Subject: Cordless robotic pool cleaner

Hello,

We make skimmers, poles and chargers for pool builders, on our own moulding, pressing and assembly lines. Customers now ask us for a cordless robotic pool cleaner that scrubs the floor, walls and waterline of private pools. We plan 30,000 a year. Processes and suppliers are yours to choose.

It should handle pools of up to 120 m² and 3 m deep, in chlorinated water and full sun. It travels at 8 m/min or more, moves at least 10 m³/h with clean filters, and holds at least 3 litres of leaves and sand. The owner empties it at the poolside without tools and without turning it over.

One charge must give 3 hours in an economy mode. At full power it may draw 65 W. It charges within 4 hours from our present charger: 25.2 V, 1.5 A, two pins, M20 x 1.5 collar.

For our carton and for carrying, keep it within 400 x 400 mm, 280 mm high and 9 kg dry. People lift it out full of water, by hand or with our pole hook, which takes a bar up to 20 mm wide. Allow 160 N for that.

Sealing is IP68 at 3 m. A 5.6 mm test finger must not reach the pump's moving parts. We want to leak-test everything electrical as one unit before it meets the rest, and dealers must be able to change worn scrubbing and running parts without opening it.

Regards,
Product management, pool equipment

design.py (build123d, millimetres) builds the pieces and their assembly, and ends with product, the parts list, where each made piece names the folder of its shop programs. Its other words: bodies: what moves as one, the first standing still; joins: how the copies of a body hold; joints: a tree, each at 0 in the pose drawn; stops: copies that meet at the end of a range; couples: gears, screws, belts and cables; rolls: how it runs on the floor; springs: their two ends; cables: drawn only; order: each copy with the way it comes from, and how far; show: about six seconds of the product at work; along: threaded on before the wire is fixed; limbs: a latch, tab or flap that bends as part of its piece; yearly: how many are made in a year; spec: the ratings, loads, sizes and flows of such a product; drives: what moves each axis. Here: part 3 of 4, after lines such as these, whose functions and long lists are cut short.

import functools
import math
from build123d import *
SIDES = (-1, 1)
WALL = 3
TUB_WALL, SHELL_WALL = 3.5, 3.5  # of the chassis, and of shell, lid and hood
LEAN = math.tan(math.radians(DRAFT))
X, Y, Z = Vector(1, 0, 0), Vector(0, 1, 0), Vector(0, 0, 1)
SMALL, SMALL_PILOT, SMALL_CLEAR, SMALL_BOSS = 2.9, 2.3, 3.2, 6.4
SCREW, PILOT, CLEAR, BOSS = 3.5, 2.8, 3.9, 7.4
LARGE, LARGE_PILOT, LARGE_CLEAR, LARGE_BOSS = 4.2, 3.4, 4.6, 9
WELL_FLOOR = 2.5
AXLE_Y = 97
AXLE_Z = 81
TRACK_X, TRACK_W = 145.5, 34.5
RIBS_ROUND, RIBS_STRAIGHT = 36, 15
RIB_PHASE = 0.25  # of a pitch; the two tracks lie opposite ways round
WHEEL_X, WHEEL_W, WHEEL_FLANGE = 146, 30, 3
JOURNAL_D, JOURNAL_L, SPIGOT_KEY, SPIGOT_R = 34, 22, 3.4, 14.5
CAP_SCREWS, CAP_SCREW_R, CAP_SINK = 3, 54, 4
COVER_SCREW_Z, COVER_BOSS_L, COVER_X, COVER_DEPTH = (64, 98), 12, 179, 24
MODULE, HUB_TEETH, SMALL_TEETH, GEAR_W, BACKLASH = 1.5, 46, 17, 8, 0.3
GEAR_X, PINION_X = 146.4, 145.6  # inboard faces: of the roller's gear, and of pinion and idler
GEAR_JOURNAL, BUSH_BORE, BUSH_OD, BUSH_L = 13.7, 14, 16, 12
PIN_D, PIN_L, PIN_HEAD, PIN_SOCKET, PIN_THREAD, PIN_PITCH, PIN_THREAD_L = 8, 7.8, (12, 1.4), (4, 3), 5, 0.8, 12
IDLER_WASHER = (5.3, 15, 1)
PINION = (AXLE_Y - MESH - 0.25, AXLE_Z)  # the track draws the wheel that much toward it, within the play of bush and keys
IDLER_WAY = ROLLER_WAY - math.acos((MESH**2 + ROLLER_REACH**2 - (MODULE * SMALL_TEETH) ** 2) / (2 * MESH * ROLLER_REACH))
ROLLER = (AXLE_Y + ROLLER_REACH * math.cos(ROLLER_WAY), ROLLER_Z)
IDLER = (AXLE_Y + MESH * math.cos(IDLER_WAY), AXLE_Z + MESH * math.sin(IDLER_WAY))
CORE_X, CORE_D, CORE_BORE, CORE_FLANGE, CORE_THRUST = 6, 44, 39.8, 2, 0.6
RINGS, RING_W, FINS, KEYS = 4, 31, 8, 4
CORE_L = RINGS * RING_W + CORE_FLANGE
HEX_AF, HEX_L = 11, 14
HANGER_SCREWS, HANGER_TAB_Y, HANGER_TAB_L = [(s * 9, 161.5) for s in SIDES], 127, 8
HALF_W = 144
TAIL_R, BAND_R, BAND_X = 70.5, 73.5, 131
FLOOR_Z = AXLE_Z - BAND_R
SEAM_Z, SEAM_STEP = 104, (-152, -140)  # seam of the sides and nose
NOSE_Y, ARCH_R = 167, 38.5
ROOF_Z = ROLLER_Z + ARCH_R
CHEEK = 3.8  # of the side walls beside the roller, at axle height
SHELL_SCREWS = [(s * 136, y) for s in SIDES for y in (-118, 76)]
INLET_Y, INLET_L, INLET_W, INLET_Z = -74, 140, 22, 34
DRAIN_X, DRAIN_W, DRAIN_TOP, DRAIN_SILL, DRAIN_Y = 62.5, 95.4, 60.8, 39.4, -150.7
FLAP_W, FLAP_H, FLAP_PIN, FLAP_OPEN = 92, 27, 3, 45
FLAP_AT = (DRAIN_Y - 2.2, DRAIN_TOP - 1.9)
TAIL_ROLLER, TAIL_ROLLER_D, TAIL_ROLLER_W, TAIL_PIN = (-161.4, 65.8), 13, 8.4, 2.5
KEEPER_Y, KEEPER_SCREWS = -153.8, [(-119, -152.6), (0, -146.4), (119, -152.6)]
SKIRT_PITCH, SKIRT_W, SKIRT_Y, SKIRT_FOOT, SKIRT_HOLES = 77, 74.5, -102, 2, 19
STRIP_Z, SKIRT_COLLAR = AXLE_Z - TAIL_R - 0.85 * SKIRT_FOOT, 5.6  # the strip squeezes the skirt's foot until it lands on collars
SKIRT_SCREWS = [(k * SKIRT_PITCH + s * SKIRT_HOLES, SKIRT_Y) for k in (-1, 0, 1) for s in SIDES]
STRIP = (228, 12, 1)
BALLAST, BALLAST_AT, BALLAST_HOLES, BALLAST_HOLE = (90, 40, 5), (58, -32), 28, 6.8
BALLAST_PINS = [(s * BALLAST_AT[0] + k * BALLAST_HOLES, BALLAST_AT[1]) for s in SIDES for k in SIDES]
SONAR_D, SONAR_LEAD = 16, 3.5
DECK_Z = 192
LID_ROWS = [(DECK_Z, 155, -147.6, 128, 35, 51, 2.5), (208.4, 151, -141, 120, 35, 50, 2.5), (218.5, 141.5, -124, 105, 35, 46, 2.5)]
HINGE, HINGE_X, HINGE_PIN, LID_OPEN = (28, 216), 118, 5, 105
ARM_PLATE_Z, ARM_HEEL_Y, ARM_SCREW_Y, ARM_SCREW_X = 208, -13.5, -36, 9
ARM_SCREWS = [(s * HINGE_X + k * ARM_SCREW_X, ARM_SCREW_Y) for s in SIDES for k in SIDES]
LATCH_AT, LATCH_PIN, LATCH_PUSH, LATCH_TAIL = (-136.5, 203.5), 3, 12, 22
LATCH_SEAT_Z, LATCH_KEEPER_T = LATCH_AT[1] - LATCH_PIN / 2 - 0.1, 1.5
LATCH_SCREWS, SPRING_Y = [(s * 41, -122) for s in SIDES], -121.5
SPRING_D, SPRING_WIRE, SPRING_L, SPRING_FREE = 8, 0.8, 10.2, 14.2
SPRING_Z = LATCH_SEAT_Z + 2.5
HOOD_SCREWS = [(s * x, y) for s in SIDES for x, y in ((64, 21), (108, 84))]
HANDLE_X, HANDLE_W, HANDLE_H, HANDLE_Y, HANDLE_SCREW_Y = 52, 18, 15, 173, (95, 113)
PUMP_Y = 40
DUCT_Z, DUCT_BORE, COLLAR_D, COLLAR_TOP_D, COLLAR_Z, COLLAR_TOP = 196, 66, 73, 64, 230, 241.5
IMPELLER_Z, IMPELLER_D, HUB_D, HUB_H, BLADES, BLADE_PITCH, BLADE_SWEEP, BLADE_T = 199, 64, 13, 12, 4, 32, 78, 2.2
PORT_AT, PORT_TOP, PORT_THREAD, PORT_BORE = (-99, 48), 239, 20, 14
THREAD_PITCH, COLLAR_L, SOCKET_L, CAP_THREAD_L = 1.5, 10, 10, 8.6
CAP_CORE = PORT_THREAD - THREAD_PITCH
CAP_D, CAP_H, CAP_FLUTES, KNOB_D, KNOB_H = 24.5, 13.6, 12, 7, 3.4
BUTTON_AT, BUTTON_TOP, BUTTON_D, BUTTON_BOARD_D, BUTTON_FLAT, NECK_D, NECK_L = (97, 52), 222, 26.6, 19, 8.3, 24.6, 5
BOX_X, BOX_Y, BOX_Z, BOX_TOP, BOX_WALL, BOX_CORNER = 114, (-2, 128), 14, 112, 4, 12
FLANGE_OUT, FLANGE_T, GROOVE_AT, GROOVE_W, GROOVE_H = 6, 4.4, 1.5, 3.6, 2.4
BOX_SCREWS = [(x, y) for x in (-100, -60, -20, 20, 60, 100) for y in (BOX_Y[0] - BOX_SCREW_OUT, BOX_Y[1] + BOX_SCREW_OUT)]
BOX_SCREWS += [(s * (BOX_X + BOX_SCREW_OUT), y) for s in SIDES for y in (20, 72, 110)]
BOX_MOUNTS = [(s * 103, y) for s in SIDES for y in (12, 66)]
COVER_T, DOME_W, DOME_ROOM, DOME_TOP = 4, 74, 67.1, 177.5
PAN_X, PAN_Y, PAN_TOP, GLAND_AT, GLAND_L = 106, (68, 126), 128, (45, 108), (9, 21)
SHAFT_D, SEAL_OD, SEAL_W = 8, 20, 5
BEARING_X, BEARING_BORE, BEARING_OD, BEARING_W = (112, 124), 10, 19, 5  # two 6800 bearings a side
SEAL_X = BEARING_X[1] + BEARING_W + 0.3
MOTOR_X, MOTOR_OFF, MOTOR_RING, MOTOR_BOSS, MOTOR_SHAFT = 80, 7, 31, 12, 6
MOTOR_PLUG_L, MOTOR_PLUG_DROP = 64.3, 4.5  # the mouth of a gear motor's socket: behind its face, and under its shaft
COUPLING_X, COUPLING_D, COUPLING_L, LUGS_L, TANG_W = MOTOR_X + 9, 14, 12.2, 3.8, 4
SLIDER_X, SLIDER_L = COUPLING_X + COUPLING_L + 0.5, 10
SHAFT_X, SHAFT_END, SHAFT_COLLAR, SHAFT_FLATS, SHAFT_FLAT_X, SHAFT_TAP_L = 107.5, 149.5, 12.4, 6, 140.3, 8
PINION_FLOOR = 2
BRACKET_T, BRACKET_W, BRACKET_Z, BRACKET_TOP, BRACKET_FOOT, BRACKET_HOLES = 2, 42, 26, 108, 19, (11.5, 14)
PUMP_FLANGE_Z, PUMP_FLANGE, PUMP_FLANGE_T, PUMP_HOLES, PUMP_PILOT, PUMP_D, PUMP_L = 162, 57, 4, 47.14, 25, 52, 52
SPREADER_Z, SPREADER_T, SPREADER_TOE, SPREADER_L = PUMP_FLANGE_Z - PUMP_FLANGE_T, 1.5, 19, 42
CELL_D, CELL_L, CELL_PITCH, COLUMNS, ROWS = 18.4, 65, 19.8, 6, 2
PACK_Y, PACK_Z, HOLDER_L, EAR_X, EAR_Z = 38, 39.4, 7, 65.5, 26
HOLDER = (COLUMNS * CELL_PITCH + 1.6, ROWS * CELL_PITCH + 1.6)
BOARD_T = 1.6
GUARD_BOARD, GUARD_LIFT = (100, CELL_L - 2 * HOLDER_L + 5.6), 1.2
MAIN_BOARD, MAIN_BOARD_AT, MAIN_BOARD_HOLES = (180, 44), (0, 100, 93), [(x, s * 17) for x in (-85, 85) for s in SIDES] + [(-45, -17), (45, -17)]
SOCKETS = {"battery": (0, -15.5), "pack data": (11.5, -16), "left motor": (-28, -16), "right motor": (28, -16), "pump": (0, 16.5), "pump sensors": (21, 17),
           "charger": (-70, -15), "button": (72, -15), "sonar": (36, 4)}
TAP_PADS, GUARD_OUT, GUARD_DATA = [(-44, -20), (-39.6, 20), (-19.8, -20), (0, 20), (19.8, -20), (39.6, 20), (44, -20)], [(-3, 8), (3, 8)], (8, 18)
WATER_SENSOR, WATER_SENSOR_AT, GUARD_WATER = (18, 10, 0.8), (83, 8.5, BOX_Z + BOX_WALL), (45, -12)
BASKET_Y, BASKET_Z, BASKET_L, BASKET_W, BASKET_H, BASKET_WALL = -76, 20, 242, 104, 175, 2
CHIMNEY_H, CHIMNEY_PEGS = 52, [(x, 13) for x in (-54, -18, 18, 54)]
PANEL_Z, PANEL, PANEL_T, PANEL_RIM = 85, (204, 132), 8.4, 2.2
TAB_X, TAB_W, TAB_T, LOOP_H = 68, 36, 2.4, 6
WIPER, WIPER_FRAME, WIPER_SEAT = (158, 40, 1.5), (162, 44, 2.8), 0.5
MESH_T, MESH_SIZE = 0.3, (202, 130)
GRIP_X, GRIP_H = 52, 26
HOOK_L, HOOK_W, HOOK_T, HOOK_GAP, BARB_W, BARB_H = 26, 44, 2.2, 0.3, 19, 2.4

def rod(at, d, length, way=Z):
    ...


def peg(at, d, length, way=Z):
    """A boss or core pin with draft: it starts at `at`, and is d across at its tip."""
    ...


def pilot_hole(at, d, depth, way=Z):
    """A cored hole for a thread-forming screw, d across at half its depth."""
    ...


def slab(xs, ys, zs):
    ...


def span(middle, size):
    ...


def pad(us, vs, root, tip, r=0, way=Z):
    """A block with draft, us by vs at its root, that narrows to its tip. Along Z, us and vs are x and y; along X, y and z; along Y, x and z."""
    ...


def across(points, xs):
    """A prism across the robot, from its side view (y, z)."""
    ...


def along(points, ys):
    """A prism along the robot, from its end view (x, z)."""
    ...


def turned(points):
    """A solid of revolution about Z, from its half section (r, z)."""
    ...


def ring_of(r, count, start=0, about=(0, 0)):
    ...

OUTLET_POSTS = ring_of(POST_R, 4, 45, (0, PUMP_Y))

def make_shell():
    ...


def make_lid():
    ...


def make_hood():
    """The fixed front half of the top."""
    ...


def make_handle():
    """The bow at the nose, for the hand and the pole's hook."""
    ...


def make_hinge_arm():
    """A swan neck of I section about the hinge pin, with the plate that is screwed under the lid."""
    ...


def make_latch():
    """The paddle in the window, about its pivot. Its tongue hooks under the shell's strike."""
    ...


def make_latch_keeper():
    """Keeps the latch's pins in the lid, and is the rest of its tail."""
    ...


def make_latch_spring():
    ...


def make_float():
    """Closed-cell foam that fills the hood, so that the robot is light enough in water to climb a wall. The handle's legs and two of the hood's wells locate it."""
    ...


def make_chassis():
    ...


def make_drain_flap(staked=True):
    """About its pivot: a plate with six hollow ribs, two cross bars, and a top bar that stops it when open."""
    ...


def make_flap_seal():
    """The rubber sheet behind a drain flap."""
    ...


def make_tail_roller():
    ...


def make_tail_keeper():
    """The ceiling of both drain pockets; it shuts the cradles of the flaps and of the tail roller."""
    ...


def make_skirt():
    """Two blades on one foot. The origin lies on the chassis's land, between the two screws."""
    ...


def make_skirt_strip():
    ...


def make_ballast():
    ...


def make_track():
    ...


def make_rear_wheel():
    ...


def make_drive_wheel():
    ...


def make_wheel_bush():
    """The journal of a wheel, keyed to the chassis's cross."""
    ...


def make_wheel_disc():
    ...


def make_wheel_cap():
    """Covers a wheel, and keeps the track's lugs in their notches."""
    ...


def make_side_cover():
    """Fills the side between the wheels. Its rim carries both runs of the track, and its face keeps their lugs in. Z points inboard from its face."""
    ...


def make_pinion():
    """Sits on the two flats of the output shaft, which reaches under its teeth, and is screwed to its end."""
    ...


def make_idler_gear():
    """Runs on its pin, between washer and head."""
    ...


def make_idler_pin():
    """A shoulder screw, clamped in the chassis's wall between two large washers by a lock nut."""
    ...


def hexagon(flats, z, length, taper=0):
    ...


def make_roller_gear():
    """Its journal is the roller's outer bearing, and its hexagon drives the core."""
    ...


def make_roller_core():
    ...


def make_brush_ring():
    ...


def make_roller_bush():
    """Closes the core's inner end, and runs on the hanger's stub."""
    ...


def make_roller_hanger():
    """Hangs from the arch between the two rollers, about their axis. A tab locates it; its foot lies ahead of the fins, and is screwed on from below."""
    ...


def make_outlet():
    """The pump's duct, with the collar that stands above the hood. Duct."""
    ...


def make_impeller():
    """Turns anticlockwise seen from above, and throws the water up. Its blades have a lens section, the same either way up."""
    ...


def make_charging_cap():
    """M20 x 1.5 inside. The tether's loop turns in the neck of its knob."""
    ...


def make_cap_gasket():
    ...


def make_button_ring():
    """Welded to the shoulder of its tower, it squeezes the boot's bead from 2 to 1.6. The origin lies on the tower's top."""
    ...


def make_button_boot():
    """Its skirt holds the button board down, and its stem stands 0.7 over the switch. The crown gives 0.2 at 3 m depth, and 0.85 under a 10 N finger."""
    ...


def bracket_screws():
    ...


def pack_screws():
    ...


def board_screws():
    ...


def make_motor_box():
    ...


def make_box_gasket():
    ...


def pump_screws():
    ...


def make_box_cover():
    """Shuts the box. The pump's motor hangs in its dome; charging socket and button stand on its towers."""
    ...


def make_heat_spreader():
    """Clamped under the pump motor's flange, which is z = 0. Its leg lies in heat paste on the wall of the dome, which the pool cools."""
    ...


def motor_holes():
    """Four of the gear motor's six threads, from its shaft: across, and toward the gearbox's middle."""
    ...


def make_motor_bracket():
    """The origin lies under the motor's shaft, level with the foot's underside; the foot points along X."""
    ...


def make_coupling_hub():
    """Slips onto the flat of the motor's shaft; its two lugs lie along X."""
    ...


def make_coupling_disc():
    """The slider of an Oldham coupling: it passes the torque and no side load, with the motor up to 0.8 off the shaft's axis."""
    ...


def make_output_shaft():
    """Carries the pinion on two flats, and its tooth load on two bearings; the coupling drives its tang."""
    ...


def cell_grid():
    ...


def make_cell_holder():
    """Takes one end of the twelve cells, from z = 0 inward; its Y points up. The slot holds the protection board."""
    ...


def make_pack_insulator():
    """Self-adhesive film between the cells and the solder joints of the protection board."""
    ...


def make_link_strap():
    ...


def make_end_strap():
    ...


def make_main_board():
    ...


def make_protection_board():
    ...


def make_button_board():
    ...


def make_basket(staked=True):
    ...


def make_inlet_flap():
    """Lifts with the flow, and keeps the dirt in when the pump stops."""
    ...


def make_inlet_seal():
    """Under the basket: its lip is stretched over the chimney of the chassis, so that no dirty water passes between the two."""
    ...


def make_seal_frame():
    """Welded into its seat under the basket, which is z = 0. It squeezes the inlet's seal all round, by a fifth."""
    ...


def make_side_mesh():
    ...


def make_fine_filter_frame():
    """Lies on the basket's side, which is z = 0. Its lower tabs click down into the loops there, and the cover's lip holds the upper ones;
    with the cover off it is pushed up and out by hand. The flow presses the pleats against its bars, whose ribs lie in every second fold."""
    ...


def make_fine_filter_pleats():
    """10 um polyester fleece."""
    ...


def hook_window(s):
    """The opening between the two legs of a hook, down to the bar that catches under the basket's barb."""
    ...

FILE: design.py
def hook_face(s, out):
    """The inner face (x, z) of a hook, or a line that far outside it; its end flares, for the finger."""
    x = BASKET_L / 2 + HOOK_GAP + out
    return [(s * x, 0), (s * (x + 0.3), -HOOK_L - 5), (s * (x + 2.9), -HOOK_L - 13)]


def make_basket_cover():
    """Shut but for four air vents, so that the water has to pass the fine filters. The load hangs straight down each hook, and so doesn't open it. Its underside is z = 0."""
    end, edge = BASKET_L / 2 + HOOK_GAP + HOOK_T, BASKET_W / 2 + TAB_T + 2
    lip = [(0, 0), (-1.9, 0), (-1.85, -3.6), (-1, -5), (-0.05, -5)]
    with BuildPart() as cover:
        add(pad(span(0, 2 * end), span(0, 2 * edge), 0, BASKET_WALL, 17))
        add(pad(span(0, BASKET_L - 4.6), span(0, BASKET_W - 4.6), 0, -3, 10) - pad(span(0, BASKET_L - 7.8), span(0, BASKET_W - 7.8), -3, 0, 8.4))  # lip inside the basket
        add([across([(s * (edge + y), z) for y, z in lip], span(k * TAB_X, TAB_W + 24)) for s in SIDES for k in SIDES])  # lips over its long walls and the tabs of the fine filters
        add([pad(span(0, BASKET_L - 7), span(s * 28, 1.9), 0, -20) for s in SIDES])
        with BuildSketch():
            with Locations([(s * GRIP_X, 0) for s in SIDES] + [(s * 100, 0) for s in SIDES] + [(0, s * 39) for s in SIDES]):
                Circle(SMALL_CLEAR / 2)
        extrude(amount=BASKET_WALL, mode=Mode.SUBTRACT)
        for s in SIDES:
            add(along(hook_face(s, 0) + hook_face(s, HOOK_T)[::-1], span(0, HOOK_W)))
            add(hook_window(s), mode=Mode.SUBTRACT)
    return cover.part


def make_basket_handle():
    with BuildPart() as handle:
        add(pad(span(0, 2 * GRIP_X + 14), span(0, 14), GRIP_H - 7, GRIP_H, 6))
        fillet(faces().sort_by(Axis.Z)[-1].edges(), 2.5)
        add(pad(span(0, 2 * GRIP_X + 10), span(0, 10), GRIP_H - 7, GRIP_H - 2, 4), mode=Mode.SUBTRACT)
        add([peg((s * GRIP_X, 0, GRIP_H - 1), SMALL_BOSS + 0.4, GRIP_H - 1, -Z) for s in SIDES])
        add([pilot_hole((s * GRIP_X, 0, 0), SMALL_PILOT, GRIP_H - 4) for s in SIDES], mode=Mode.SUBTRACT)
    return handle.part


# ---------------------------------------------------------------- Bought parts


def pan_head(d, height):
    with BuildPart() as head:
        add(rod((0, 0, 0), d, height))
        fillet(faces().sort_by(Axis.Z)[-1].edges(), 0.42 * height)
        add([slab(span(0, a * d), span(0, b * d), (0.45 * height, height)) for a, b in ((0.5, 0.12), (0.12, 0.5))], mode=Mode.SUBTRACT)
    return head.part


def make_tapping_screw(d, length):
    with BuildPart() as screw:
        add(pan_head(1.9 * d, 0.83 * d))
        add(turned([(0, -length), (0.1 * d, -length), (d / 2, 0.8 * d - length), (d / 2, 0), (0, 0)]))
    return screw.part


def make_machine_screw(length):
    with BuildPart() as screw:
        add(pan_head(5.6, 2.4))
        add(turned([(0, -length), (1.15, -length), (1.5, 0.36 - length), (1.5, 0), (0, 0)]))
    return screw.part


def make_ring(bore, outside, height):
    """A washer, or a ring of a bearing."""
    with BuildPart() as ring:
        add(turned([(bore / 2, 0), (outside / 2, 0), (outside / 2, height), (bore / 2, height)]))
    return ring.part


def make_lock_nut(d, flats, hexagon_h, height):
    with BuildPart() as nut:
        add([hexagon(flats, 0, hexagon_h), turned([(0, hexagon_h), (0.47 * flats, hexagon_h), (0.4 * flats, height), (0, height)])])
        add(rod((0, 0, 0), d, height), mode=Mode.SUBTRACT)
    return nut.part


def make_flanged_bush():
    """The flange's underside is z = 0."""
    with BuildPart() as bush:
        add(turned([(BUSH_BORE / 2, 1), (11, 1), (11, 0), (BUSH_OD / 2, 0), (BUSH_OD / 2, 1.5 - BUSH_L), (BUSH_OD / 2 - 0.3, 1 - BUSH_L), (BUSH_BORE / 2, 1 - BUSH_L)]))
    return bush.part


def make_shaft_seal():
    """The sprung lip faces the water, at +Z."""
    r, h, w = SHAFT_D / 2, (SEAL_OD - SHAFT_D) / 2, SEAL_W
    ring = [(0.93, 0), (1, 0.1), (1, 0.9), (0.93, 1), (0.76, 1), (0.72, 0.95), (0.72, 0.28)]
    lip = [(0.3, 0.28), (0.25, 0.42), (0.3, 0.56), (0.3, 0.76), (0.36, 0.8), (0.36, 0.88), (0.3, 0.95), (0.23, 0.95), (0, 0.72), (0.205, 0.28), (0.22, 0)]
    with BuildPart() as seal:
        add(turned([(r + a * h, b * w) for a, b in ring] + [(r + a * w, b * w) for a, b in lip]))
    return seal.part


def make_gear_motor():
    """The gearbox's face is z = 0, and its middle lies on -Y."""
    middle = (0, -MOTOR_OFF)
    with BuildPart() as motor:
        add([rod((*middle, 0), 37, 24, -Z), rod((*middle, -24), 34.5, 30.8, -Z)])
        fillet(edges().filter_by(GeomType.CIRCLE).group_by(Axis.Z)[0], 2)
        add(rod((0, 0, 0), MOTOR_BOSS, 6))
        add([rod((0, 0, -6), MOTOR_SHAFT + 0.06, 12), *(rod((x, y, 0), 3, 3.5, -Z) for x, y in ring_of(MOTOR_RING / 2, 6, 30, middle))], mode=Mode.SUBTRACT)
        add([rod((*middle, -54.8), 10, 2.5, -Z), rod((*middle, -57.3), 32.5, 1.6, -Z), rod((*middle, -57.3), 14, 10.5, -Z)])  # Hall encoder
        add(slab(span(0, 15), span(MOTOR_PLUG_DROP, 6), (-MOTOR_PLUG_L, -57.3)))  # plug for six wires
    return motor.part


def make_gear_motor_shaft():
    """Its flat faces X."""
    r = (MOTOR_SHAFT - 0.03) / 2
    with BuildPart() as shaft:
        add(turned([(0, -5.9), (r, -5.9), (r, 20.5), (r - 0.5, 21), (0, 21)]))
        add(slab((2.5, 4), (-4, 4), (9, 21)), mode=Mode.SUBTRACT)
    return shaft.part


def make_pump_motor():
    """Brushless, with a 57 mm square flange whose face is z = 0."""
    with BuildPart() as motor:
        with BuildSketch():
            RectangleRounded(PUMP_FLANGE, PUMP_FLANGE, 5)
            with GridLocations(PUMP_HOLES, PUMP_HOLES, 2, 2):
                Circle(CLEAR / 2, mode=Mode.SUBTRACT)
        extrude(amount=-PUMP_FLANGE_T)
        add(turned([(0, 1.6), (PUMP_PILOT / 2, 1.6), (PUMP_PILOT / 2, -1), (PUMP_D / 2, -1), (PUMP_D / 2, 2 - PUMP_L), (PUMP_D / 2 - 2, -PUMP_L), (0, -PUMP_L)]))
        add(slab(span(0, 12), (PUMP_D / 2 - 2, PUMP_D / 2 + 2), (4 - PUMP_L, 10 - PUMP_L)))  # lead exit
        add(turned([(0, 2), (SHAFT_D / 2 + 0.03, 2), (SHAFT_D / 2 + 0.03, -10), (12.3, -10), (12.3, -42), (SHAFT_D / 2 + 0.03, -42), (SHAFT_D / 2 + 0.03, -49), (0, -49)]), mode=Mode.SUBTRACT)
    return motor.part


def make_pump_rotor():
    """Magnet rotor and stainless shaft, with a flat for the impeller and an M4 end."""
    r, seat = SHAFT_D / 2, IMPELLER_Z - PUMP_FLANGE_Z
    with BuildPart() as rotor:
        add(turned([(0, -48.8), (r, -48.8), (r, -41.8), (12, -41.8), (12, -10.2), (r, -10.2), (r, seat - 1), (r - 0.3, seat), (3, seat), (3, seat + HUB_H - 0.5), (2, seat + HUB_H - 0.5), (2, seat + HUB_H + 7), (0, seat + HUB_H + 7)]))
        add(slab((2, 5), (-5, 5), (seat, seat + HUB_H)), mode=Mode.SUBTRACT)
    return rotor.part


def make_cell():
    r = CELL_D / 2
    with BuildPart() as cell:
        add(turned([(0, 0), (r - 0.4, 0), (r, 0.5), (r, CELL_L - 1.7), (r - 0.4, CELL_L - 1.2), (3.3, CELL_L - 1.2), (3.3, CELL_L), (0, CELL_L)]))
    return cell.part


def make_charging_socket():
    """Two sealed pins in a keyed cup with an M20 x 1.5 collar, whose top is z = 0. Its shank is potted into the tower."""
    r, nose, shank = PORT_THREAD / 2, CAP_CORE / 2 - 0.3, PORT_BORE / 2 - 0.05
    with BuildPart() as socket:
        add(turned([(0, 0), (nose, 0), (nose, -1.4), (r, -2.4), (r, -COLLAR_L), (shank, -COLLAR_L), (shank, 0.5 - COLLAR_L - SOCKET_L), (shank - 0.5, -COLLAR_L - SOCKET_L), (0, -COLLAR_L - SOCKET_L)]))
        add(rod((0, 0, 0), 10.6, 8, -Z) - slab(span(0, 2), (4.2, 6), (-8, 0)), mode=Mode.SUBTRACT)
        add([rod((s * 2.4, 0, -2), 1.8, COLLAR_L + SOCKET_L + 2, -Z) for s in SIDES])
    return socket.part


def make_sonar():
    """A potted ultrasonic head; its waist is shut in between chassis and shell. It looks along Z."""
    r = SONAR_D / 2
    with BuildPart() as sonar:
        add(turned([(0, -12), (3, -12), (3, -9), (r + 2, -9), (r + 2, -4.8), (r, -4.8), (r, 0.3), (r + 2.5, 0.3), (r + 2.5, 1.6), (r + 1, 2.8), (r - 2, 2.8), (r - 2, 2.2), (0, 2.2)]))
    return sonar.part


def make_water_sensor():
    """Two bare tracks on a thin board, glued to the floor of the box."""
    with BuildPart() as sensor:
        with BuildSketch():
            RectangleRounded(WATER_SENSOR[0], WATER_SENSOR[1], 1)
        extrude(amount=WATER_SENSOR[2])
    return sensor.part


def make_gland():
    """A potted feed-through, M12 x 1.5, with its sealing ring on z = 0."""
    with BuildPart() as gland:
        add([rod((0, 0, -GLAND_L[0]), 12, 23), rod((0, 0, 0), 15, 1), hexagon(15, 1, 4), hexagon(15, 6, 7.4), turned([(0, 13), (7.2, 13), (7, 17), (4.7, GLAND_L[1]), (0, GLAND_L[1])])])
    return gland.part


def make_gland_nut():
    with BuildPart() as nut:
        add(hexagon(18, 0, 5))
        add(rod((0, 0, 0), 12, 5), mode=Mode.SUBTRACT)
    return nut.part


# ---------------------------------------------------------------- Places


def lateral(s, x, at, angle=0):
    """On side s, at (y, z), with Z outboard and X turned up from forward by the angle."""
    return Plane((s * x, *at), x_dir=(0, math.cos(math.radians(angle)), math.sin(math.radians(angle))), z_dir=X * s).location


def facing(at, way, x_dir=X):
    return Plane(at, x_dir=x_dir, z_dir=way).location


def in_mesh(angle, teeth, way, mate_teeth):
    """The angle of a gear that lies in that direction from one that stands at this angle."""
    return way + 180 - (0.5 - (way - angle) * teeth / 360) * 360 / mate_teeth


def train(s):
    """Angles of wheel, pinion, idler and roller on one side."""
    wheel = s * RIB_PHASE * 360 / RIBS_ROUND
    pinion = in_mesh(wheel, HUB_TEETH, 180, SMALL_TEETH)
    idler = in_mesh(wheel, HUB_TEETH, math.degrees(IDLER_WAY), SMALL_TEETH)
    roller = in_mesh(idler, SMALL_TEETH, math.degrees(math.atan2(ROLLER[1] - IDLER[1], ROLLER[0] - IDLER[0])), SMALL_TEETH)
    roller = min((roller + k * 360 / SMALL_TEETH for k in range(SMALL_TEETH)), key=lambda angle: abs(angle % (360 / FINS) - 180 / FINS))
    return {"wheel": wheel, "pinion": pinion, "idler": idler, "roller": roller}


def on_wheels(x, ys=(AXLE_Y, -AXLE_Y)):
    return [lateral(s, x, (y, AXLE_Z), train(s)["wheel"]) for y in ys for s in SIDES]


def on_axis(x, name):
    at = {"pinion": PINION, "idler": IDLER, "roller": ROLLER}[name]
    return [lateral(s, x, at, train(s)[name]) for s in SIDES]


def downward(points, z):
    return [Pos(x, y, z) for x, y in points]


def upward(points, z):
    return [facing((x, y, z), -Z) for x, y in points]


BASKET_AT = Pos(0, BASKET_Y, BASKET_Z)
BASKET_TOP = BASKET_Z + BASKET_H
CAP_Z = PORT_TOP + 1.6 - CAP_H + 2.4  # the gasket is squeezed from 2 to 1.6
GUARD_Z = PACK_Z + HOLDER[1] / 2 + GUARD_LIFT
CHEEK_X = HALF_W - CHEEK + (AXLE_Z - IDLER[1] - IDLER_WASHER[1] / 3) * LEAN  # where the idler's inner washer bears
PANELS = [BASKET_AT * facing((0, s * BASKET_W / 2, PANEL_Z), Y * s, X * -s) for s in SIDES]

HOLDERS = [facing((0, PACK_Y + s * CELL_L / 2, PACK_Z), Y * -s, X * s) for s in SIDES]
MOTORS = [lateral(s, MOTOR_X, PINION, 90 + 90 * s) for s in SIDES]
COLUMN_X = [(i - (COLUMNS - 1) / 2) * CELL_PITCH for i in range(COLUMNS)]
# The straps in the order of their voltage: x, and the end of the pack that they lie on
STRAPS = [(COLUMN_X[0], -1), *(((COLUMN_X[i] + COLUMN_X[i + 1]) / 2, (-1) ** i) for i in range(COLUMNS - 1)), (COLUMN_X[-1], -1)]
STRAP_AT = [facing((x, PACK_Y + s * CELL_L / 2, PACK_Z), Y * s) for x, s in STRAPS]

if __name__ == "__main__":
    track, drive_wheel, rear_wheel = make_track(), make_drive_wheel(), make_rear_wheel()
    wheel_bush, wheel_disc, wheel_cap, side_cover = make_wheel_bush(), make_wheel_disc(), make_wheel_cap(), make_side_cover()
    pinion, idler_gear, roller_gear, flanged_bush = make_pinion(), make_idler_gear(), make_roller_gear(), make_flanged_bush()
    roller_core, brush_ring, roller_bush = make_roller_core(), make_brush_ring(), make_roller_bush()
    drain_flap, flap_seal, skirt, ballast = make_drain_flap(), make_flap_seal(), make_skirt(), make_ballast()
    hinge_arm = make_hinge_arm()
    gear_motor, motor_shaft, bracket, output_shaft = make_gear_motor(), make_gear_motor_shaft(), make_motor_bracket(), make_output_shaft()
    coupling_hub, coupling_disc, idler_pin, spreader = make_coupling_hub(), make_coupling_disc(), make_idler_pin(), make_heat_spreader()
    shaft_seal, inner_ring, outer_ring = make_shaft_seal(), make_ring(BEARING_BORE, 12.9, BEARING_W), make_ring(13.3, BEARING_OD, BEARING_W)
    cell, holder, link_strap, end_strap = make_cell(), make_cell_holder(), make_link_strap(), make_end_strap()
    side_mesh, filter_frame, pleats = make_side_mesh(), make_fine_filter_frame(), make_fine_filter_pleats()
    stub_screw, small_screw = make_tapping_screw(SMALL, 6.5), make_tapping_screw(SMALL, 9.5)
    short_screw, long_screw = make_tapping_screw(SCREW, 9.5), make_tapping_screw(SCREW, 13)
    large_screw, motor_screw, pinion_screw = make_tapping_screw(LARGE, 13), make_machine_screw(5), make_machine_screw(8)
    washer, large_washer, idler_nut = make_ring(4.3, 9, 0.8), make_ring(*IDLER_WASHER), make_lock_nut(PIN_THREAD, 8, 4.7, 6.2)
    ballast_top = FLOOR_Z + TUB_WALL + BALLAST[2]

    assembly = Compound(children=[
        Pos() * make_chassis(),  # Chassis-1
        Pos() * make_shell(),  # Shell-1
        Pos() * make_hood(),  # Hood-1
        Pos() * make_lid(),  # Lid-1
        Pos(Z=DECK_Z) * make_handle(),  # Handle-1
        *[Pos(s * HINGE_X, *HINGE) * hinge_arm for s in SIDES],  # Hinge arm
        Pos(0, *LATCH_AT) * make_latch(),  # Latch-1
        Pos(Z=LATCH_SEAT_Z - LATCH_KEEPER_T) * make_latch_keeper(),  # Latch keeper-1
        Pos(0, SPRING_Y, SPRING_Z) * make_latch_spring(),  # Latch spring-1
        Pos() * make_float(),  # Float-1
        facing((0, NOSE_Y, SEAM_Z), Y) * make_sonar(),  # Sonar-1
        *[Pos(s * DRAIN_X, *FLAP_AT) * drain_flap for s in SIDES],  # Drain flap
        *[facing((s * DRAIN_X, FLAP_AT[0] + 2, FLAP_AT[1]), -Y) * flap_seal for s in SIDES],  # Flap seal
        lateral(1, 0, TAIL_ROLLER) * make_tail_roller(),  # Tail roller-1
        Pos(Z=DRAIN_TOP) * make_tail_keeper(),  # Tail keeper-1
        *[Pos(k * SKIRT_PITCH, SKIRT_Y, AXLE_Z - TAIL_R) * skirt for k in (-1, 0, 1)],  # Skirt
        Pos(0, SKIRT_Y, STRIP_Z - STRIP[2]) * make_skirt_strip(),  # Skirt strip-1
        *[Pos(s * BALLAST_AT[0], BALLAST_AT[1], FLOOR_Z + TUB_WALL) * ballast for s in SIDES],  # Ballast
        *[lateral(s, TRACK_X + TRACK_W / 2, (0, AXLE_Z)) * track for s in SIDES],  # Track
        *[at * drive_wheel for at in on_wheels(WHEEL_X, [AXLE_Y])],  # Drive wheel
        *[at * rear_wheel for at in on_wheels(WHEEL_X, [-AXLE_Y])],  # Rear wheel
        *[lateral(s, HALF_W, (y, AXLE_Z)) * wheel_bush for y in (AXLE_Y, -AXLE_Y) for s in SIDES],  # Wheel bush
        *[at * wheel_disc for at in on_wheels(HALF_W + JOURNAL_L)],  # Wheel disc
        *[at * wheel_cap for at in on_wheels(WHEEL_X + WHEEL_W)],  # Wheel cap
        *[facing((s * COVER_X, 0, AXLE_Z), X * -s, Y * -s) * side_cover for s in SIDES],  # Side cover
        *[at * pinion for at in on_axis(PINION_X, "pinion")],  # Pinion
        *[at * idler_gear for at in on_axis(PINION_X, "idler")],  # Idler gear
        *[at * idler_pin for at in on_axis(HALF_W + IDLER_WASHER[2], "idler")],  # Idler pin
        *[at * roller_gear for at in on_axis(GEAR_X, "roller")],  # Roller gear
        *[at * flanged_bush for at in on_axis(HALF_W, "roller")],  # Flanged bush
        *[at * roller_core for at in on_axis(CORE_X, "roller")],  # Roller core
        *[at * Pos(Z=k * RING_W) * brush_ring for at in on_axis(CORE_X, "roller") for k in range(RINGS)],  # Brush ring
        *[at * roller_bush for at in on_axis(CORE_X, "roller")],  # Roller bush
        Pos(0, *ROLLER) * make_roller_hanger(),  # Roller hanger-1
        Pos() * make_motor_box(),  # Motor box-1
        Pos(Z=BOX_TOP - GROOVE_H) * make_box_gasket(),  # Box gasket-1
        Pos() * make_box_cover(),  # Box cover-1
        *[at * gear_motor for at in MOTORS],  # Gear motor
        *[at * motor_shaft for at in on_axis(MOTOR_X, "pinion")],  # Gear motor shaft
        *[Pos(s * MOTOR_X, PINION[0], BRACKET_Z) * Rot(Z=90 - 90 * s) * bracket for s in SIDES],  # Motor bracket
        *[at * coupling_hub for at in on_axis(COUPLING_X, "pinion")],  # Coupling hub
        *[at * coupling_disc for at in on_axis(SLIDER_X, "pinion")],  # Coupling disc
        *[at * output_shaft for at in on_axis(SHAFT_X, "pinion")],  # Output shaft
        *[at * inner_ring for x in BEARING_X for at in on_axis(x, "pinion")],  # Bearing inner ring
        *[at * outer_ring for x in BEARING_X for at in on_axis(x, "pinion")],  # Bearing outer ring
        *[at * shaft_seal for k in (0, 1) for at in on_axis(SEAL_X + k * SEAL_W, "pinion")],  # Shaft seal
        *[Pos(0, PUMP_Y, DOME_TOP - 0.5 - k * SEAL_W) * shaft_seal for k in (2, 1)],  # Shaft seal
        Pos(0, PUMP_Y, PUMP_FLANGE_Z) * make_pump_motor(),  # Pump motor-1
        Pos(0, PUMP_Y, PUMP_FLANGE_Z) * make_pump_rotor(),  # Pump rotor-1
        *[Pos(0, PUMP_Y, SPREADER_Z) * Rot(Z=90 - 90 * s) * spreader for s in SIDES],  # Heat spreader
        Pos(0, PUMP_Y, IMPELLER_Z) * make_impeller(),  # Impeller-1
        Pos(0, PUMP_Y, IMPELLER_Z + HUB_H) * washer,  # Impeller washer-1
        Pos(0, PUMP_Y, IMPELLER_Z + HUB_H + 0.8) * make_lock_nut(4, 7, 3.2, 5),  # Impeller nut-1
        Pos(0, PUMP_Y, DUCT_Z) * make_outlet(),  # Outlet-1
        *[facing((x, PACK_Y - (-1) ** (n // ROWS) * CELL_L / 2, PACK_Z + z), Y * (-1) ** (n // ROWS)) * cell for n, (x, z) in enumerate(cell_grid())],  # Cell
        *[at * holder for at in HOLDERS],  # Cell holder
        *[at * link_strap for at in STRAP_AT[1:-1]],  # Link strap
        *[at * end_strap for at in (STRAP_AT[0], STRAP_AT[-1])],  # End strap
        Pos(0, PACK_Y, PACK_Z + (CELL_PITCH + CELL_D) / 2) * make_pack_insulator(),  # Pack insulator-1
        Pos(0, PACK_Y, GUARD_Z) * make_protection_board(),  # Protection board-1
        Pos(MAIN_BOARD_AT) * make_main_board(),  # Main board-1
        Pos(WATER_SENSOR_AT) * make_water_sensor(),  # Water sensor-1
        Pos(*BUTTON_AT, BUTTON_TOP - NECK_L) * make_button_board(),  # Button board-1
        Pos(*BUTTON_AT, BUTTON_TOP) * make_button_boot(),  # Button boot-1
        Pos(*BUTTON_AT, BUTTON_TOP) * make_button_ring(),  # Button ring-1
        Pos(*PORT_AT, PORT_TOP) * make_charging_socket(),  # Charging socket-1
        Pos(*PORT_AT, PORT_TOP) * make_cap_gasket(),  # Cap gasket-1
        Pos(*PORT_AT, CAP_Z) * make_charging_cap(),  # Charging cap-1
        Pos(*GLAND_AT, PAN_TOP) * make_gland(),  # Gland-1
        Pos(*GLAND_AT, PAN_TOP - BOX_WALL - 5) * make_gland_nut(),  # Gland nut-1
        BASKET_AT * make_basket(),  # Basket-1
        Pos(0, INLET_Y, BASKET_Z + CHIMNEY_H) * make_inlet_flap(),  # Inlet flap-1
        Pos(0, INLET_Y, BASKET_Z + WIPER_SEAT - WIPER[2]) * make_inlet_seal(),  # Inlet seal-1
        Pos(0, INLET_Y, BASKET_Z + WIPER_SEAT) * make_seal_frame(),  # Seal frame-1
        *[at * Pos(Z=-MESH_T) * side_mesh for at in PANELS],  # Side mesh
        *[at * filter_frame for at in PANELS],  # Fine filter frame
        *[at * Pos(Z=0.4) * pleats for at in PANELS],  # Fine filter pleats
        Pos(0, BASKET_Y, BASKET_TOP) * make_basket_cover(),  # Basket cover-1
        Pos(0, BASKET_Y, BASKET_TOP + BASKET_WALL) * make_basket_handle(),  # Basket handle-1
        *[at * long_screw for at in downward(SHELL_SCREWS, SEAM_Z + WELL_FLOOR)],  # Shell screw
        *[at * long_screw for at in downward(HOOD_SCREWS, DECK_Z + WELL_FLOOR)],  # Hood screw
        *[Pos(s * HANDLE_X, y, DECK_Z + WALL) * large_screw for s in SIDES for y in HANDLE_SCREW_Y],  # Handle screw
        *[at * small_screw for at in upward(ARM_SCREWS, ARM_PLATE_Z - WALL)],  # Arm screw
        *[at * small_screw for at in upward(LATCH_SCREWS, LATCH_SEAT_Z - LATCH_KEEPER_T)],  # Latch screw
        *[at * small_screw for at in downward(KEEPER_SCREWS, DRAIN_TOP + WELL_FLOOR)],  # Keeper screw
        *[at * small_screw for at in upward(SKIRT_SCREWS, STRIP_Z - STRIP[2])],  # Skirt screw
        *[at * washer for at in downward(BALLAST_PINS, ballast_top)],  # Ballast washer
        *[at * stub_screw for at in downward(BALLAST_PINS, ballast_top + 0.8)],  # Ballast screw
        *[at * small_screw for at in upward(HANGER_SCREWS, ROOF_Z - WALL)],  # Hanger screw
        *[at * large_screw for at in on_wheels(HALF_W + JOURNAL_L + WALL)],  # Axle screw
        *[at * Pos(x, y) * small_screw for at in on_wheels(WHEEL_X + WHEEL_W + 2 - CAP_SINK) for x, y in ring_of(CAP_SCREW_R, CAP_SCREWS)],  # Cap screw
        *[lateral(s, HALF_W + COVER_BOSS_L + WELL_FLOOR, (0, z)) * long_screw for s in SIDES for z in COVER_SCREW_Z],  # Side cover screw
        *[at * pinion_screw for at in on_axis(SHAFT_END + PINION_FLOOR, "pinion")],  # Pinion screw
        *[at * large_washer for x in (HALF_W, CHEEK_X - IDLER_WASHER[2]) for at in on_axis(x, "idler")],  # Idler washer
        *[at * Rot(X=180) * idler_nut for at in on_axis(CHEEK_X - IDLER_WASHER[2], "idler")],  # Idler nut
        *[at * long_screw for at in on_axis(CORE_X + CORE_L - HEX_L + WELL_FLOOR, "roller")],  # Roller screw
        *[at * short_screw for at in upward(BOX_MOUNTS, BOX_Z - WELL_FLOOR)],  # Unit screw
        *[at * long_screw for at in downward(BOX_SCREWS, BOX_TOP + COVER_T)],  # Box screw
        *[at * short_screw for at in downward(bracket_screws(), BRACKET_Z + BRACKET_T)],  # Bracket screw
        *[at * Pos(u, -v, BRACKET_T) * motor_screw for at in MOTORS for u, v in motor_holes()],  # Motor screw
        *[at * long_screw for at in upward(pump_screws(), SPREADER_Z - SPREADER_T)],  # Pump screw
        *[at * small_screw for at in downward(OUTLET_POSTS, DUCT_Z + WALL)],  # Outlet screw
        *[at * small_screw for at in downward(pack_screws(), EAR_Z + WALL + 0.12)],  # Pack screw
        *[at * small_screw for at in downward(board_screws(), MAIN_BOARD_AT[2] + BOARD_T)],  # Board screw
        *[at * small_screw for at in upward([(s * GRIP_X, BASKET_Y) for s in SIDES], BASKET_TOP)],  # Basket screw
    ])


# ---------------------------------------------------------------- The product

BLUE, BLACK, WHITE, GREY, STAINLESS = "#0c1c58 plastic", "#1c1c1c plastic", "#e6e4d8 plastic", "light grey plastic", "stainless steel"
ACETAL, V4A = "acetal (POM)", "stainless steel 316"
GEAR_MOTOR = "gear motor 37 mm, 24 V, 75 rpm, 0.4 N m, 1 A at stall, Hall encoder"
PUMP_MOTOR = "brushless motor 57 mm flange, 24 V, 40 W, 3000 rpm, 0.13 N m, two ball bearings, Hall sensors, 10k thermistor in the winding"
GLAND = "potted feed-through for a 3.5 mm lead, M12 x 1.5 with locknut, nylon, IP68"
RATIO = HUB_TEETH / SMALL_TEETH
NAMED_SIDES = (("left", -1, 1), ("right", 1, 2))  # name, side, number of its copies


def copies(name, first, last=None):
    return [f"{name}-{n}" for n in (range(first, last + 1) if last else range(1, first + 1))]


def thread(male, d, pitch, start, end):
    return {"male": male, "d": d, "pitch": pitch, "from": list(start), "to": list(end)}


def put(names, way=None, travel=30):
    return {"put": [names] if isinstance(names, str) else names, **({"from": list(way), "travel": travel} if way is not None else {})}


def hinge(name, at, axis=X, on="frame", **more):
    return {"name": name, "type": "hinge", "on": on, "moves": name, "at": list(at), "axis": list(axis), **more}


def lead(d, colour, *points):
    return {"d": d, "finish": f"{colour} plastic", "through": [["frame", list(at), list(way)] for at, way in points]}


def at_socket(name, aside=0):
    """Where a lead goes down into its plug on the main board."""
    x, y = SOCKETS[name]
    return Vector(MAIN_BOARD_AT) + Vector(x + aside, y, BOARD_T), -Z


MADE = {
    "Chassis": ("ABS", BLACK), "Shell": ("ASA", BLUE), "Hood": ("ASA", BLUE), "Lid": ("ASA", BLUE), "Handle": ("ASA", BLACK),
    "Hinge arm": ("PBT-GF30", BLACK), "Latch": (ACETAL, BLACK), "Latch keeper": (V4A, STAINLESS), "Latch spring": ("stainless steel 304", STAINLESS),
    "Float": ("foam", "white"), "Drain flap": ("PP", BLACK), "Flap seal": ("rubber EPDM", "black rubber"), "Tail roller": (ACETAL, BLACK),
    "Tail keeper": ("ABS", BLACK), "Skirt": ("TPE", "black rubber"), "Skirt strip": (V4A, STAINLESS), "Ballast": (V4A, STAINLESS),
    "Track": ("TPU", WHITE), "Drive wheel": (ACETAL, BLACK), "Rear wheel": (ACETAL, BLACK), "Wheel bush": (ACETAL, GREY), "Wheel disc": (ACETAL, GREY),
    "Wheel cap": ("ASA", BLUE), "Side cover": ("ASA", BLACK), "Pinion": (ACETAL, GREY), "Idler gear": (ACETAL, GREY), "Roller gear": (ACETAL, WHITE),
    "Idler pin": (V4A, STAINLESS), "Coupling hub": ("sintered steel", "steel"), "Coupling disc": (ACETAL, WHITE), "Heat spreader": ("aluminium 1050-H14", "aluminium"),
    "Roller core": ("ABS", BLACK), "Brush ring": ("TPE", WHITE), "Roller bush": (ACETAL, BLACK), "Roller hanger": (ACETAL, BLACK),
    "Motor box": ("PBT-GF30 V0", "dark grey plastic"), "Box cover": ("PBT-GF30 V0", "dark grey plastic"), "Box gasket": ("rubber EPDM", "black rubber"),
    "Motor bracket": ("galvanised steel DX51D", "zinc steel"), "Output shaft": (V4A, STAINLESS), "Impeller": ("PP-GF30", BLACK), "Outlet": ("ASA", BLACK),
    "Cell holder": ("PC-ABS V0", BLACK), "Link strap": ("steel DC01", "nickel"), "End strap": ("steel DC01", "nickel"), "Pack insulator": ("PET", "white plastic"),
    "Protection board": ("FR4", "green"), "Main board": ("FR4", "green"), "Button board": ("FR4", "green"),
    "Button boot": ("silicone", GREY), "Button ring": ("PBT-GF30 V0", BLACK), "Cap gasket": ("silicone", GREY), "Charging cap": (ACETAL, BLACK),
    "Basket": ("PP", WHITE), "Inlet flap": ("silicone", GREY), "Inlet seal": ("silicone", GREY), "Seal frame": ("PP", WHITE), "Side mesh": ("PP", GREY),
    "Fine filter frame": ("ABS", BLACK), "Fine filter pleats": ("felt", "white"), "Basket cover": ("PP", WHITE), "Basket handle": ("PP", WHITE),
}
STANDARD = {
    "TAPPING 2.9x6.5": ["Ballast screw"],
    "TAPPING 2.9x9.5": ["Arm screw", "Latch screw", "Keeper screw", "Skirt screw", "Hanger screw", "Cap screw", "Outlet screw", "Pack screw", "Board screw", "Basket screw"],
    "TAPPING 3.5x9.5": ["Unit screw", "Bracket screw"],
    "TAPPING 3.5x13": ["Shell screw", "Hood screw", "Side cover screw", "Roller screw", "Box screw", "Pump screw"],
    "TAPPING 4.2x13": ["Handle screw", "Axle screw"],
    # The machine screws come with a locking patch
    "ISO7045 M3x5": ["Motor screw"], "ISO7045 M3x8": ["Pinion screw"], "ISO10511 M4": ["Impeller nut"], "ISO7040 M5": ["Idler nut"],
    "ISO7089 M4": ["Ballast washer", "Impeller washer"],
}
pieces = {name: {"folder": name.lower().replace(" ", "_"), "material": material, "finish": finish} for name, (material, finish) in MADE.items()}
pieces |= {name: {"bought": size, "material": V4A, "finish": STAINLESS} for size, names in STANDARD.items() for name in names}
pieces |= {
    "Bearing inner ring": {"bought": "BEARING 6800"},
    "Bearing outer ring": {"bought": "BEARING 6800"},
    "Idler washer": {"bought": "large washer ISO 7093, 5.3 x 15 x 1, A4", "material": V4A, "finish": STAINLESS},
    "Cell": {"bought": "lithium-ion cell, size 18650, 3.6 V 2300 mAh, nickel-plated steel can", "material": "steel", "finish": "nickel", "grams": 44},
    "Flanged bush": {"bought": "flanged plain bush 14 x 16 x 12, flange 22, plastic", "material": ACETAL, "finish": "dark grey plastic", "grams": 1},
    "Shaft seal": {"bought": "rotary shaft seal 8 x 20 x 5, type A, fkm, rubber-covered, stainless spring", "material": "rubber FKM", "finish": "black rubber", "grams": 2},
    "Gear motor": {"bought": GEAR_MOTOR, "material": "steel", "finish": "zinc steel", "grams": 190, "threads": [thread(False, 3, 0.5, (x, y, 0), (x, y, -3.5)) for x, y in ring_of(MOTOR_RING / 2, 6, 30, (0, -MOTOR_OFF))]},
    "Gear motor shaft": {"bought": GEAR_MOTOR, "material": "steel", "finish": "steel", "grams": 7},
    "Pump motor": {"bought": PUMP_MOTOR, "material": "steel", "finish": "blackened steel", "grams": 420},
    "Pump rotor": {"bought": PUMP_MOTOR, "material": V4A, "finish": STAINLESS, "grams": 130, "threads": [thread(True, 4, 0.7, (0, 0, IMPELLER_Z - PUMP_FLANGE_Z + HUB_H - 0.5), (0, 0, IMPELLER_Z - PUMP_FLANGE_Z + HUB_H + 7))]},
    "Charging socket": {"bought": "charging socket, 2 pins, keyed, collar M20 x 1.5, IP68, 30 V 3 A", "material": "PBT-GF30", "finish": BLACK, "grams": 6, "threads": [thread(True, PORT_THREAD, THREAD_PITCH, (0, 0, -COLLAR_L), (0, 0, -2.4))]},
    "Sonar": {"bought": "underwater ultrasonic ranging sensor, 5 V, serial output, potted, IP68", "material": "ABS", "finish": BLACK, "grams": 12},
    "Water sensor": {"bought": "water sensor, two gold-plated tracks on a board 18 x 10 x 0.8, two-core lead", "material": "FR4", "finish": "green"},
    "Gland": {"bought": GLAND, "material": "PA6", "finish": GREY, "grams": 4, "threads": [thread(True, 12, 1.5, (0, 0, 0), (0, 0, -GLAND_L[0]))]},
    "Gland nut": {"bought": GLAND, "material": "PA6", "finish": GREY, "grams": 1, "threads": [thread(False, 12, 1.5, (0, 0, 0), (0, 0, 5))]},
}
pieces["Basket"]["set"] = pieces["Drain flap"]["set"] = True
pieces["Charging cap"]["threads"] = [thread(False, PORT_THREAD, THREAD_PITCH, (0, 0, 0), (0, 0, CAP_THREAD_L))]
pieces["Output shaft"]["threads"] = [thread(False, 3, 0.5, (0, 0, SHAFT_END - SHAFT_X), (0, 0, SHAFT_END - SHAFT_X - SHAFT_TAP_L))]
pieces["Idler pin"]["threads"] = [thread(True, PIN_THREAD, PIN_PITCH, (0, 0, -PIN_THREAD_L), (0, 0, -PIN_PITCH))]

bodies = {
    "frame": ["Chassis-1"],
    "lid": ["Lid-1", "Latch keeper-1", "Latch spring-1", *copies("Hinge arm", 2), *copies("Arm screw", 4), *copies("Latch screw", 2)],
    "latch": ["Latch-1"],
    "impeller": ["Pump rotor-1", "Impeller-1", "Impeller washer-1", "Impeller nut-1"],
    "tail roller": ["Tail roller-1"],
    "cap": ["Charging cap-1", "Cap gasket-1"],
    "basket": ["Basket-1", "Inlet flap-1", "Inlet seal-1", "Seal frame-1", "Basket cover-1", "Basket handle-1", *(c for name in ("Side mesh", "Fine filter frame", "Fine filter pleats", "Basket screw") for c in copies(name, 2))],
}
joints = [
    hinge("impeller", (0, PUMP_Y, IMPELLER_Z), Z),
    hinge("latch", (0, *LATCH_AT), on="lid", range=[0, LATCH_PUSH]),
    hinge("lid", (0, *HINGE), -X, range=[0, LID_OPEN], after={"latch": LATCH_PUSH}),
    hinge("tail roller", (0, *TAIL_ROLLER)),
    {"name": "cap", "type": "screw", "on": "frame", "moves": "cap", "at": [*PORT_AT, PORT_TOP], "axis": list(Z), "pitch": THREAD_PITCH, "range": [0, 2400], "comes_out": True},
    {"name": "basket", "type": "slide", "on": "frame", "moves": "basket", "at": [0, BASKET_Y, BASKET_Z], "axis": list(Z), "range": [0, 190], "after": {"latch": LATCH_PUSH, "lid": LID_OPEN}, "comes_out": True, "holds_by": "hand"},
]
joins = [
    ["Cap gasket-1", "Charging cap-1", "press"], ["Charging socket-1", "Box cover-1", "glue"], ["Water sensor-1", "Motor box-1", "glue"], ["Button ring-1", "Box cover-1", "weld"],
    ["Basket-1", "Inlet flap-1", "stake"], ["Seal frame-1", "Basket-1", "weld"], ["Basket cover-1", "Basket-1", "snap"],
    *([f"Shaft seal-{n}", "Motor box-1" if n < 5 else "Box cover-1", "press"] for n in range(1, 7)),
    *([bush, "Chassis-1", "press"] for bush in copies("Flanged bush", 2)),
    *([ring, "Motor box-1", "glue"] for ring in copies("Bearing outer ring", 4)),
    *(["Pack insulator-1", cell, "glue"] for cell in copies("Cell", COLUMNS * ROWS)[ROWS - 1::ROWS]),
]
for n, (x, s) in enumerate(STRAPS):
    name = f"Link strap-{n}" if 0 < n < COLUMNS else f"End strap-{1 + n // COLUMNS}"
    joins += [[name, f"Cell-{k + 1}", "weld"] for k, (cell_x, _) in enumerate(cell_grid()) if abs(cell_x - x) < 0.6 * CELL_PITCH]
couples, drives = [], [{"joint": "impeller", "by": ["Pump motor-1", "Pump rotor-1"], "rated": 0.13, "peak": 0.3, "speed": 18000, "brake": False}]
stops = [
    {"joint": "lid", "at": LID_OPEN, "between": ["Hinge arm-1", "Hood-1"]}, {"joint": "lid", "at": 0, "between": ["Lid-1", "Shell-1"]},
    {"joint": "latch", "at": LATCH_PUSH, "between": ["Latch-1", "Lid-1"]}, {"joint": "latch", "at": 0, "between": ["Latch-1", "Latch keeper-1"]},
    {"joint": "basket", "at": 0, "between": ["Basket-1", "Chassis-1"]},
]
for side, s, n in NAMED_SIDES:
    bodies |= {
        f"{side} drive wheel": [f"Drive wheel-{n}", f"Wheel cap-{n}", *copies("Cap screw", 3 * n - 2, 3 * n)],
        f"{side} rear wheel": [f"Rear wheel-{n}", f"Wheel cap-{n + 2}", *copies("Cap screw", 3 * n + 4, 3 * n + 6)],
        f"{side} pinion": [*(f"{name}-{n}" for name in ("Gear motor shaft", "Coupling hub", "Coupling disc", "Output shaft", "Bearing inner ring", "Pinion", "Pinion screw")), f"Bearing inner ring-{n + 2}"],
        f"{side} idler": [f"Idler gear-{n}"],
        f"{side} roller": [*(f"{name}-{n}" for name in ("Roller core", "Roller gear", "Roller bush", "Roller screw")), *copies("Brush ring", RINGS * n - RINGS + 1, RINGS * n)],
        f"{side} flap": [f"Drain flap-{n}", f"Flap seal-{n}"],
    }
    for name, at in (("drive wheel", (AXLE_Y, AXLE_Z)), ("rear wheel", (-AXLE_Y, AXLE_Z)), ("pinion", PINION), ("idler", IDLER), ("roller", ROLLER)):
        joints.append(hinge(f"{side} {name}", (s * GEAR_X, *at), -X))
    joints.append(hinge(f"{side} flap", (s * DRAIN_X, *FLAP_AT), -X, range=[0, FLAP_OPEN], holds_by="load"))
    stops += [{"joint": f"{side} flap", "at": FLAP_OPEN, "between": [f"Drain flap-{n}", "Tail keeper-1"]}, {"joint": f"{side} flap", "at": 0, "between": [f"Flap seal-{n}", "Chassis-1"]}]
    couples += [
        {"follows": f"{side} pinion", "drive": f"{side} drive wheel", "ratio": -RATIO, "between": [f"Pinion-{n}", f"Drive wheel-{n}"]},
        {"follows": f"{side} idler", "drive": f"{side} drive wheel", "ratio": -RATIO, "between": [f"Idler gear-{n}", f"Drive wheel-{n}"]},
        {"follows": f"{side} roller", "drive": f"{side} idler", "ratio": -1, "between": [f"Roller gear-{n}", f"Idler gear-{n}"]},
        {"follows": f"{side} rear wheel", "drive": f"{side} drive wheel", "between": [f"Rear wheel-{n}", f"Drive wheel-{n}"], "belt": f"Track-{n}"},
    ]
    drives.append({"joint": f"{side} drive wheel", "by": [f"Gear motor-{n}", f"Gear motor shaft-{n}"], "rated": 0.97, "peak": 2.3, "speed": 120, "brake": False})
    joins += [
        *([f"Bearing inner ring-{k}", f"Output shaft-{n}", "press"] for k in (n, n + 2)), [f"Roller bush-{n}", f"Roller core-{n}", "press"], [f"Drain flap-{n}", f"Flap seal-{n}", "stake"],
        [f"Side mesh-{n}", "Basket-1", "weld"], [f"Fine filter pleats-{n}", f"Fine filter frame-{n}", "glue"], [f"Fine filter frame-{n}", "Basket-1", "snap"],
    ]


def each_side(steps):
    return [step for side, s, n in NAMED_SIDES for step in steps(side, X * s, n)]


order = [
    {"group": "pack", "steps": [
        put("Cell holder-1"), put(copies("Cell", COLUMNS * ROWS), Y, 80), put("Pack insulator-1", Z, 10), put("Protection board-1", Y, 70), put("Cell holder-2", Y),
        put(["End strap-1", "End strap-2", "Link strap-2", "Link strap-4"], -Y, 10), put(["Link strap-1", "Link strap-3", "Link strap-5"], Y, 10)]},
    *each_side(lambda side, out, n: [
        {"group": f"{side} motor", "steps": [
            put(f"Motor bracket-{n}"), put([f"Gear motor-{n}", f"Gear motor shaft-{n}"], -out), put(copies("Motor screw", 4 * n - 3, 4 * n), out, 10),
            put(f"Coupling hub-{n}", out, 20), put(f"Coupling disc-{n}", out, 10)]},
        # The bearings are pressed on at the bench, by their inner rings; they pass the track of the seals with 1 mm to spare
        {"group": f"{side} shaft", "steps": [
            put(f"Output shaft-{n}"), put([f"Bearing outer ring-{n}", f"Bearing inner ring-{n}"], -out, 15), put([f"Bearing outer ring-{n + 2}", f"Bearing inner ring-{n + 2}"], out)]}]),
    {"group": "cover", "steps": [
        put("Box cover-1"), put(["Pump motor-1", "Pump rotor-1"], -Z, 115), put(copies("Heat spreader", 2), -Z, 70), put(copies("Pump screw", 4), -Z, 70),
        put("Shaft seal-5", Z, 60), put("Shaft seal-6", Z, 60),
        put("Charging socket-1", Z), put("Button board-1", Z), put("Button boot-1", Z), put("Button ring-1", Z), put("Gland-1", Z), put("Gland nut-1", -Z)]},
    {"group": "sealed unit", "steps": [
        put("Motor box-1"),
        *each_side(lambda side, out, n: [put(f"@{side} shaft", out, 45), put(f"Shaft seal-{n}", out), put(f"Shaft seal-{n + 2}", out)]),
        put("@pack", Z, 110), put(copies("Pack screw", 4), Z, 100), put("Water sensor-1", Z, 100),
        *each_side(lambda side, out, n: [{"put": [f"@{side} motor"], "path": [list(out * -5), list(Z * 100)]}]),
        put(copies("Bracket screw", 4), Z, 100), put("Main board-1", Z), put(copies("Board screw", len(MAIN_BOARD_HOLES)), Z),
        put("Box gasket-1", Z, 10), put("@cover", Z), put(copies("Box screw", len(BOX_SCREWS)), Z),
        put("Impeller-1", Z), put("Impeller washer-1", Z), put("Impeller nut-1", Z), put("Outlet-1", Z), put(copies("Outlet screw", 4), Z, 50)]},
    *each_side(lambda side, out, n: [
        {"group": f"{side} flap", "steps": [put(f"Drain flap-{n}"), put(f"Flap seal-{n}", Y, 10)]},
        {"group": f"{side} idler", "steps": [put(f"Idler pin-{n}"), put(f"Idler gear-{n}", -out), put(f"Idler washer-{n}", -out)]},
        {"group": f"{side} roller", "steps": [put(f"Roller core-{n}"), *(put(ring, -out, 135) for ring in copies("Brush ring", RINGS * n - RINGS + 1, RINGS * n)[::-1]), put(f"Roller bush-{n}", -out)]},
        {"group": f"{side} fine filter", "steps": [put(f"Fine filter frame-{n}"), put(f"Fine filter pleats-{n}", Y * -out.X, 15)]}]),
    {"group": "rollers", "steps": [put("Roller hanger-1"), put("@left roller", -X), put("@right roller", X)]},
    {"group": "basket cover", "steps": [put("Basket cover-1"), put("Basket handle-1", Z), put(copies("Basket screw", 2), -Z)]},
    {"group": "basket", "steps": [
        put("Basket-1"), put("Inlet flap-1", Z, 130), put("Inlet seal-1", -Z, 10), put("Seal frame-1", -Z, 10),
        *each_side(lambda side, out, n: [put(f"Side mesh-{n}", Y * out.X), {"put": [f"@{side} fine filter"], "path": [list(Z * 11), list(Y * 30 * out.X)]}]),
        put("@basket cover", Z, 50)]},

    {"group": "lid", "steps": [
        put("Lid-1"), put("Latch spring-1", -Z), put("Latch-1", -Z), put("Latch keeper-1", -Z), put(copies("Latch screw", 2), -Z), put(copies("Hinge arm", 2), -Z), put(copies("Arm screw", 4), -Z)]},
    {"group": "cap", "steps": [put("Charging cap-1"), put("Cap gasket-1", -Z)]},
    put("Chassis-1"), put("@left flap", Z, 70), put("@right flap", Z, 70), {"put": ["Tail roller-1"], "path": [[0, 4, 0], [0, 3, 3], [0, 0, 50]]}, put("Tail keeper-1", Z, 60), put(copies("Keeper screw", 3), Z, 50),
    put(copies("Skirt", 3), -Z, 15), put("Skirt strip-1", -Z, 15), put(copies("Skirt screw", len(SKIRT_SCREWS)), -Z, 15),
    put(copies("Ballast", 2), Z, 100), put(copies("Ballast washer", 4), Z, 100), put(copies("Ballast screw", 4), Z, 100),
    *each_side(lambda side, out, n: [put(f"Flanged bush-{n}", out), put(f"@{side} idler", out), put(f"Idler washer-{n + 2}", -out), put(f"Idler nut-{n}", -out)]),
    put("@sealed unit", Z, 110), put(copies("Unit screw", 4), -Z, 20),  # cradles and keel hold the box in its place meanwhile
    put("@rollers", -Z, 80), put(copies("Hanger screw", 2), -Z, 40),
    *each_side(lambda side, out, n: [put(f"Pinion-{n}", out), put(f"Pinion screw-{n}", out), put(f"Roller gear-{n}", out, 40), put(f"Roller screw-{n}", out, 50)]),
    put("Sonar-1", Z),  # wired to the sealed unit before its leak test, it has hung on its lead until now
    put("Shell-1", Z, 170), put(copies("Shell screw", 4), Z, 110), put("Handle-1", Z), put(copies("Handle screw", 4), Z), put("Float-1", Z, 60),
    *each_side(lambda side, out, n: [
        put([f"Wheel bush-{n}", f"Wheel bush-{n + 2}"], out), put([f"Drive wheel-{n}", f"Rear wheel-{n}"], out), put([f"Wheel disc-{n}", f"Wheel disc-{n + 2}"], out),
        put([f"Axle screw-{n}", f"Axle screw-{n + 2}"], out), put(f"Track-{n}", out, 45), put(f"Side cover-{n}", out), put(copies("Side cover screw", 2 * n - 1, 2 * n), out, 40),
        put([f"Wheel cap-{n}", f"Wheel cap-{n + 2}"], out), put(copies("Cap screw", 3 * n - 2, 3 * n) + copies("Cap screw", 3 * n + 4, 3 * n + 6), out)]),
    put("@basket", Z, 200), {"put": ["@lid"], "turn": {"at": [0, LID_ROWS[0][2], DECK_Z], "axis": list(X), "angle": 1.5}, "path": [[0, 2.1, 0], [0, 0, 80]]},
    put("Hood-1", Z, 60), put(copies("Hood screw", 4), Z, 60), put("@cap", Z),
]

guard_top = GUARD_Z + BOARD_T
taps = []
for (x, s), (pad_x, pad_y) in zip(STRAPS, TAP_PADS):
    end = PACK_Y + s * (CELL_L / 2 + 1)
    taps.append(lead(1.8 if abs(x) > 2.2 * CELL_PITCH else 1.2, "red" if x > 0 else "black", ((x, end, PACK_Z + CELL_PITCH / 2), Z), ((x, end, guard_top + 1), Z), ((pad_x, PACK_Y + pad_y, guard_top), -Z)))

product = {
    "name": "CF 350 AKU cordless pool cleaner",
    "yearly": 30000,
    "pieces": pieces,
    "bodies": bodies,
    "joins": joins,
    "joints": joints,
    "stops": stops,
    "couples": couples,
    "drives": drives,
    "rolls": {"along": list(Y), "wheels": [[f"{side} drive wheel", f"Drive wheel-{n}"] for side, _, n in NAMED_SIDES]},
    "limbs": [{"name": "inlet flap", "of": "Inlet flap-1", "box": [[-75, -20, -1], [75, 8, 3]], "at": [0, INLET_Y + 8, BASKET_Z + CHIMNEY_H + 1], "axis": list(-X), "range": [0, 60]}],
    "springs": [{"copy": "Latch spring-1", "from": ["lid", [0, SPRING_Y, SPRING_Z + SPRING_L]], "to": ["latch", [0, SPRING_Y, SPRING_Z]]}],
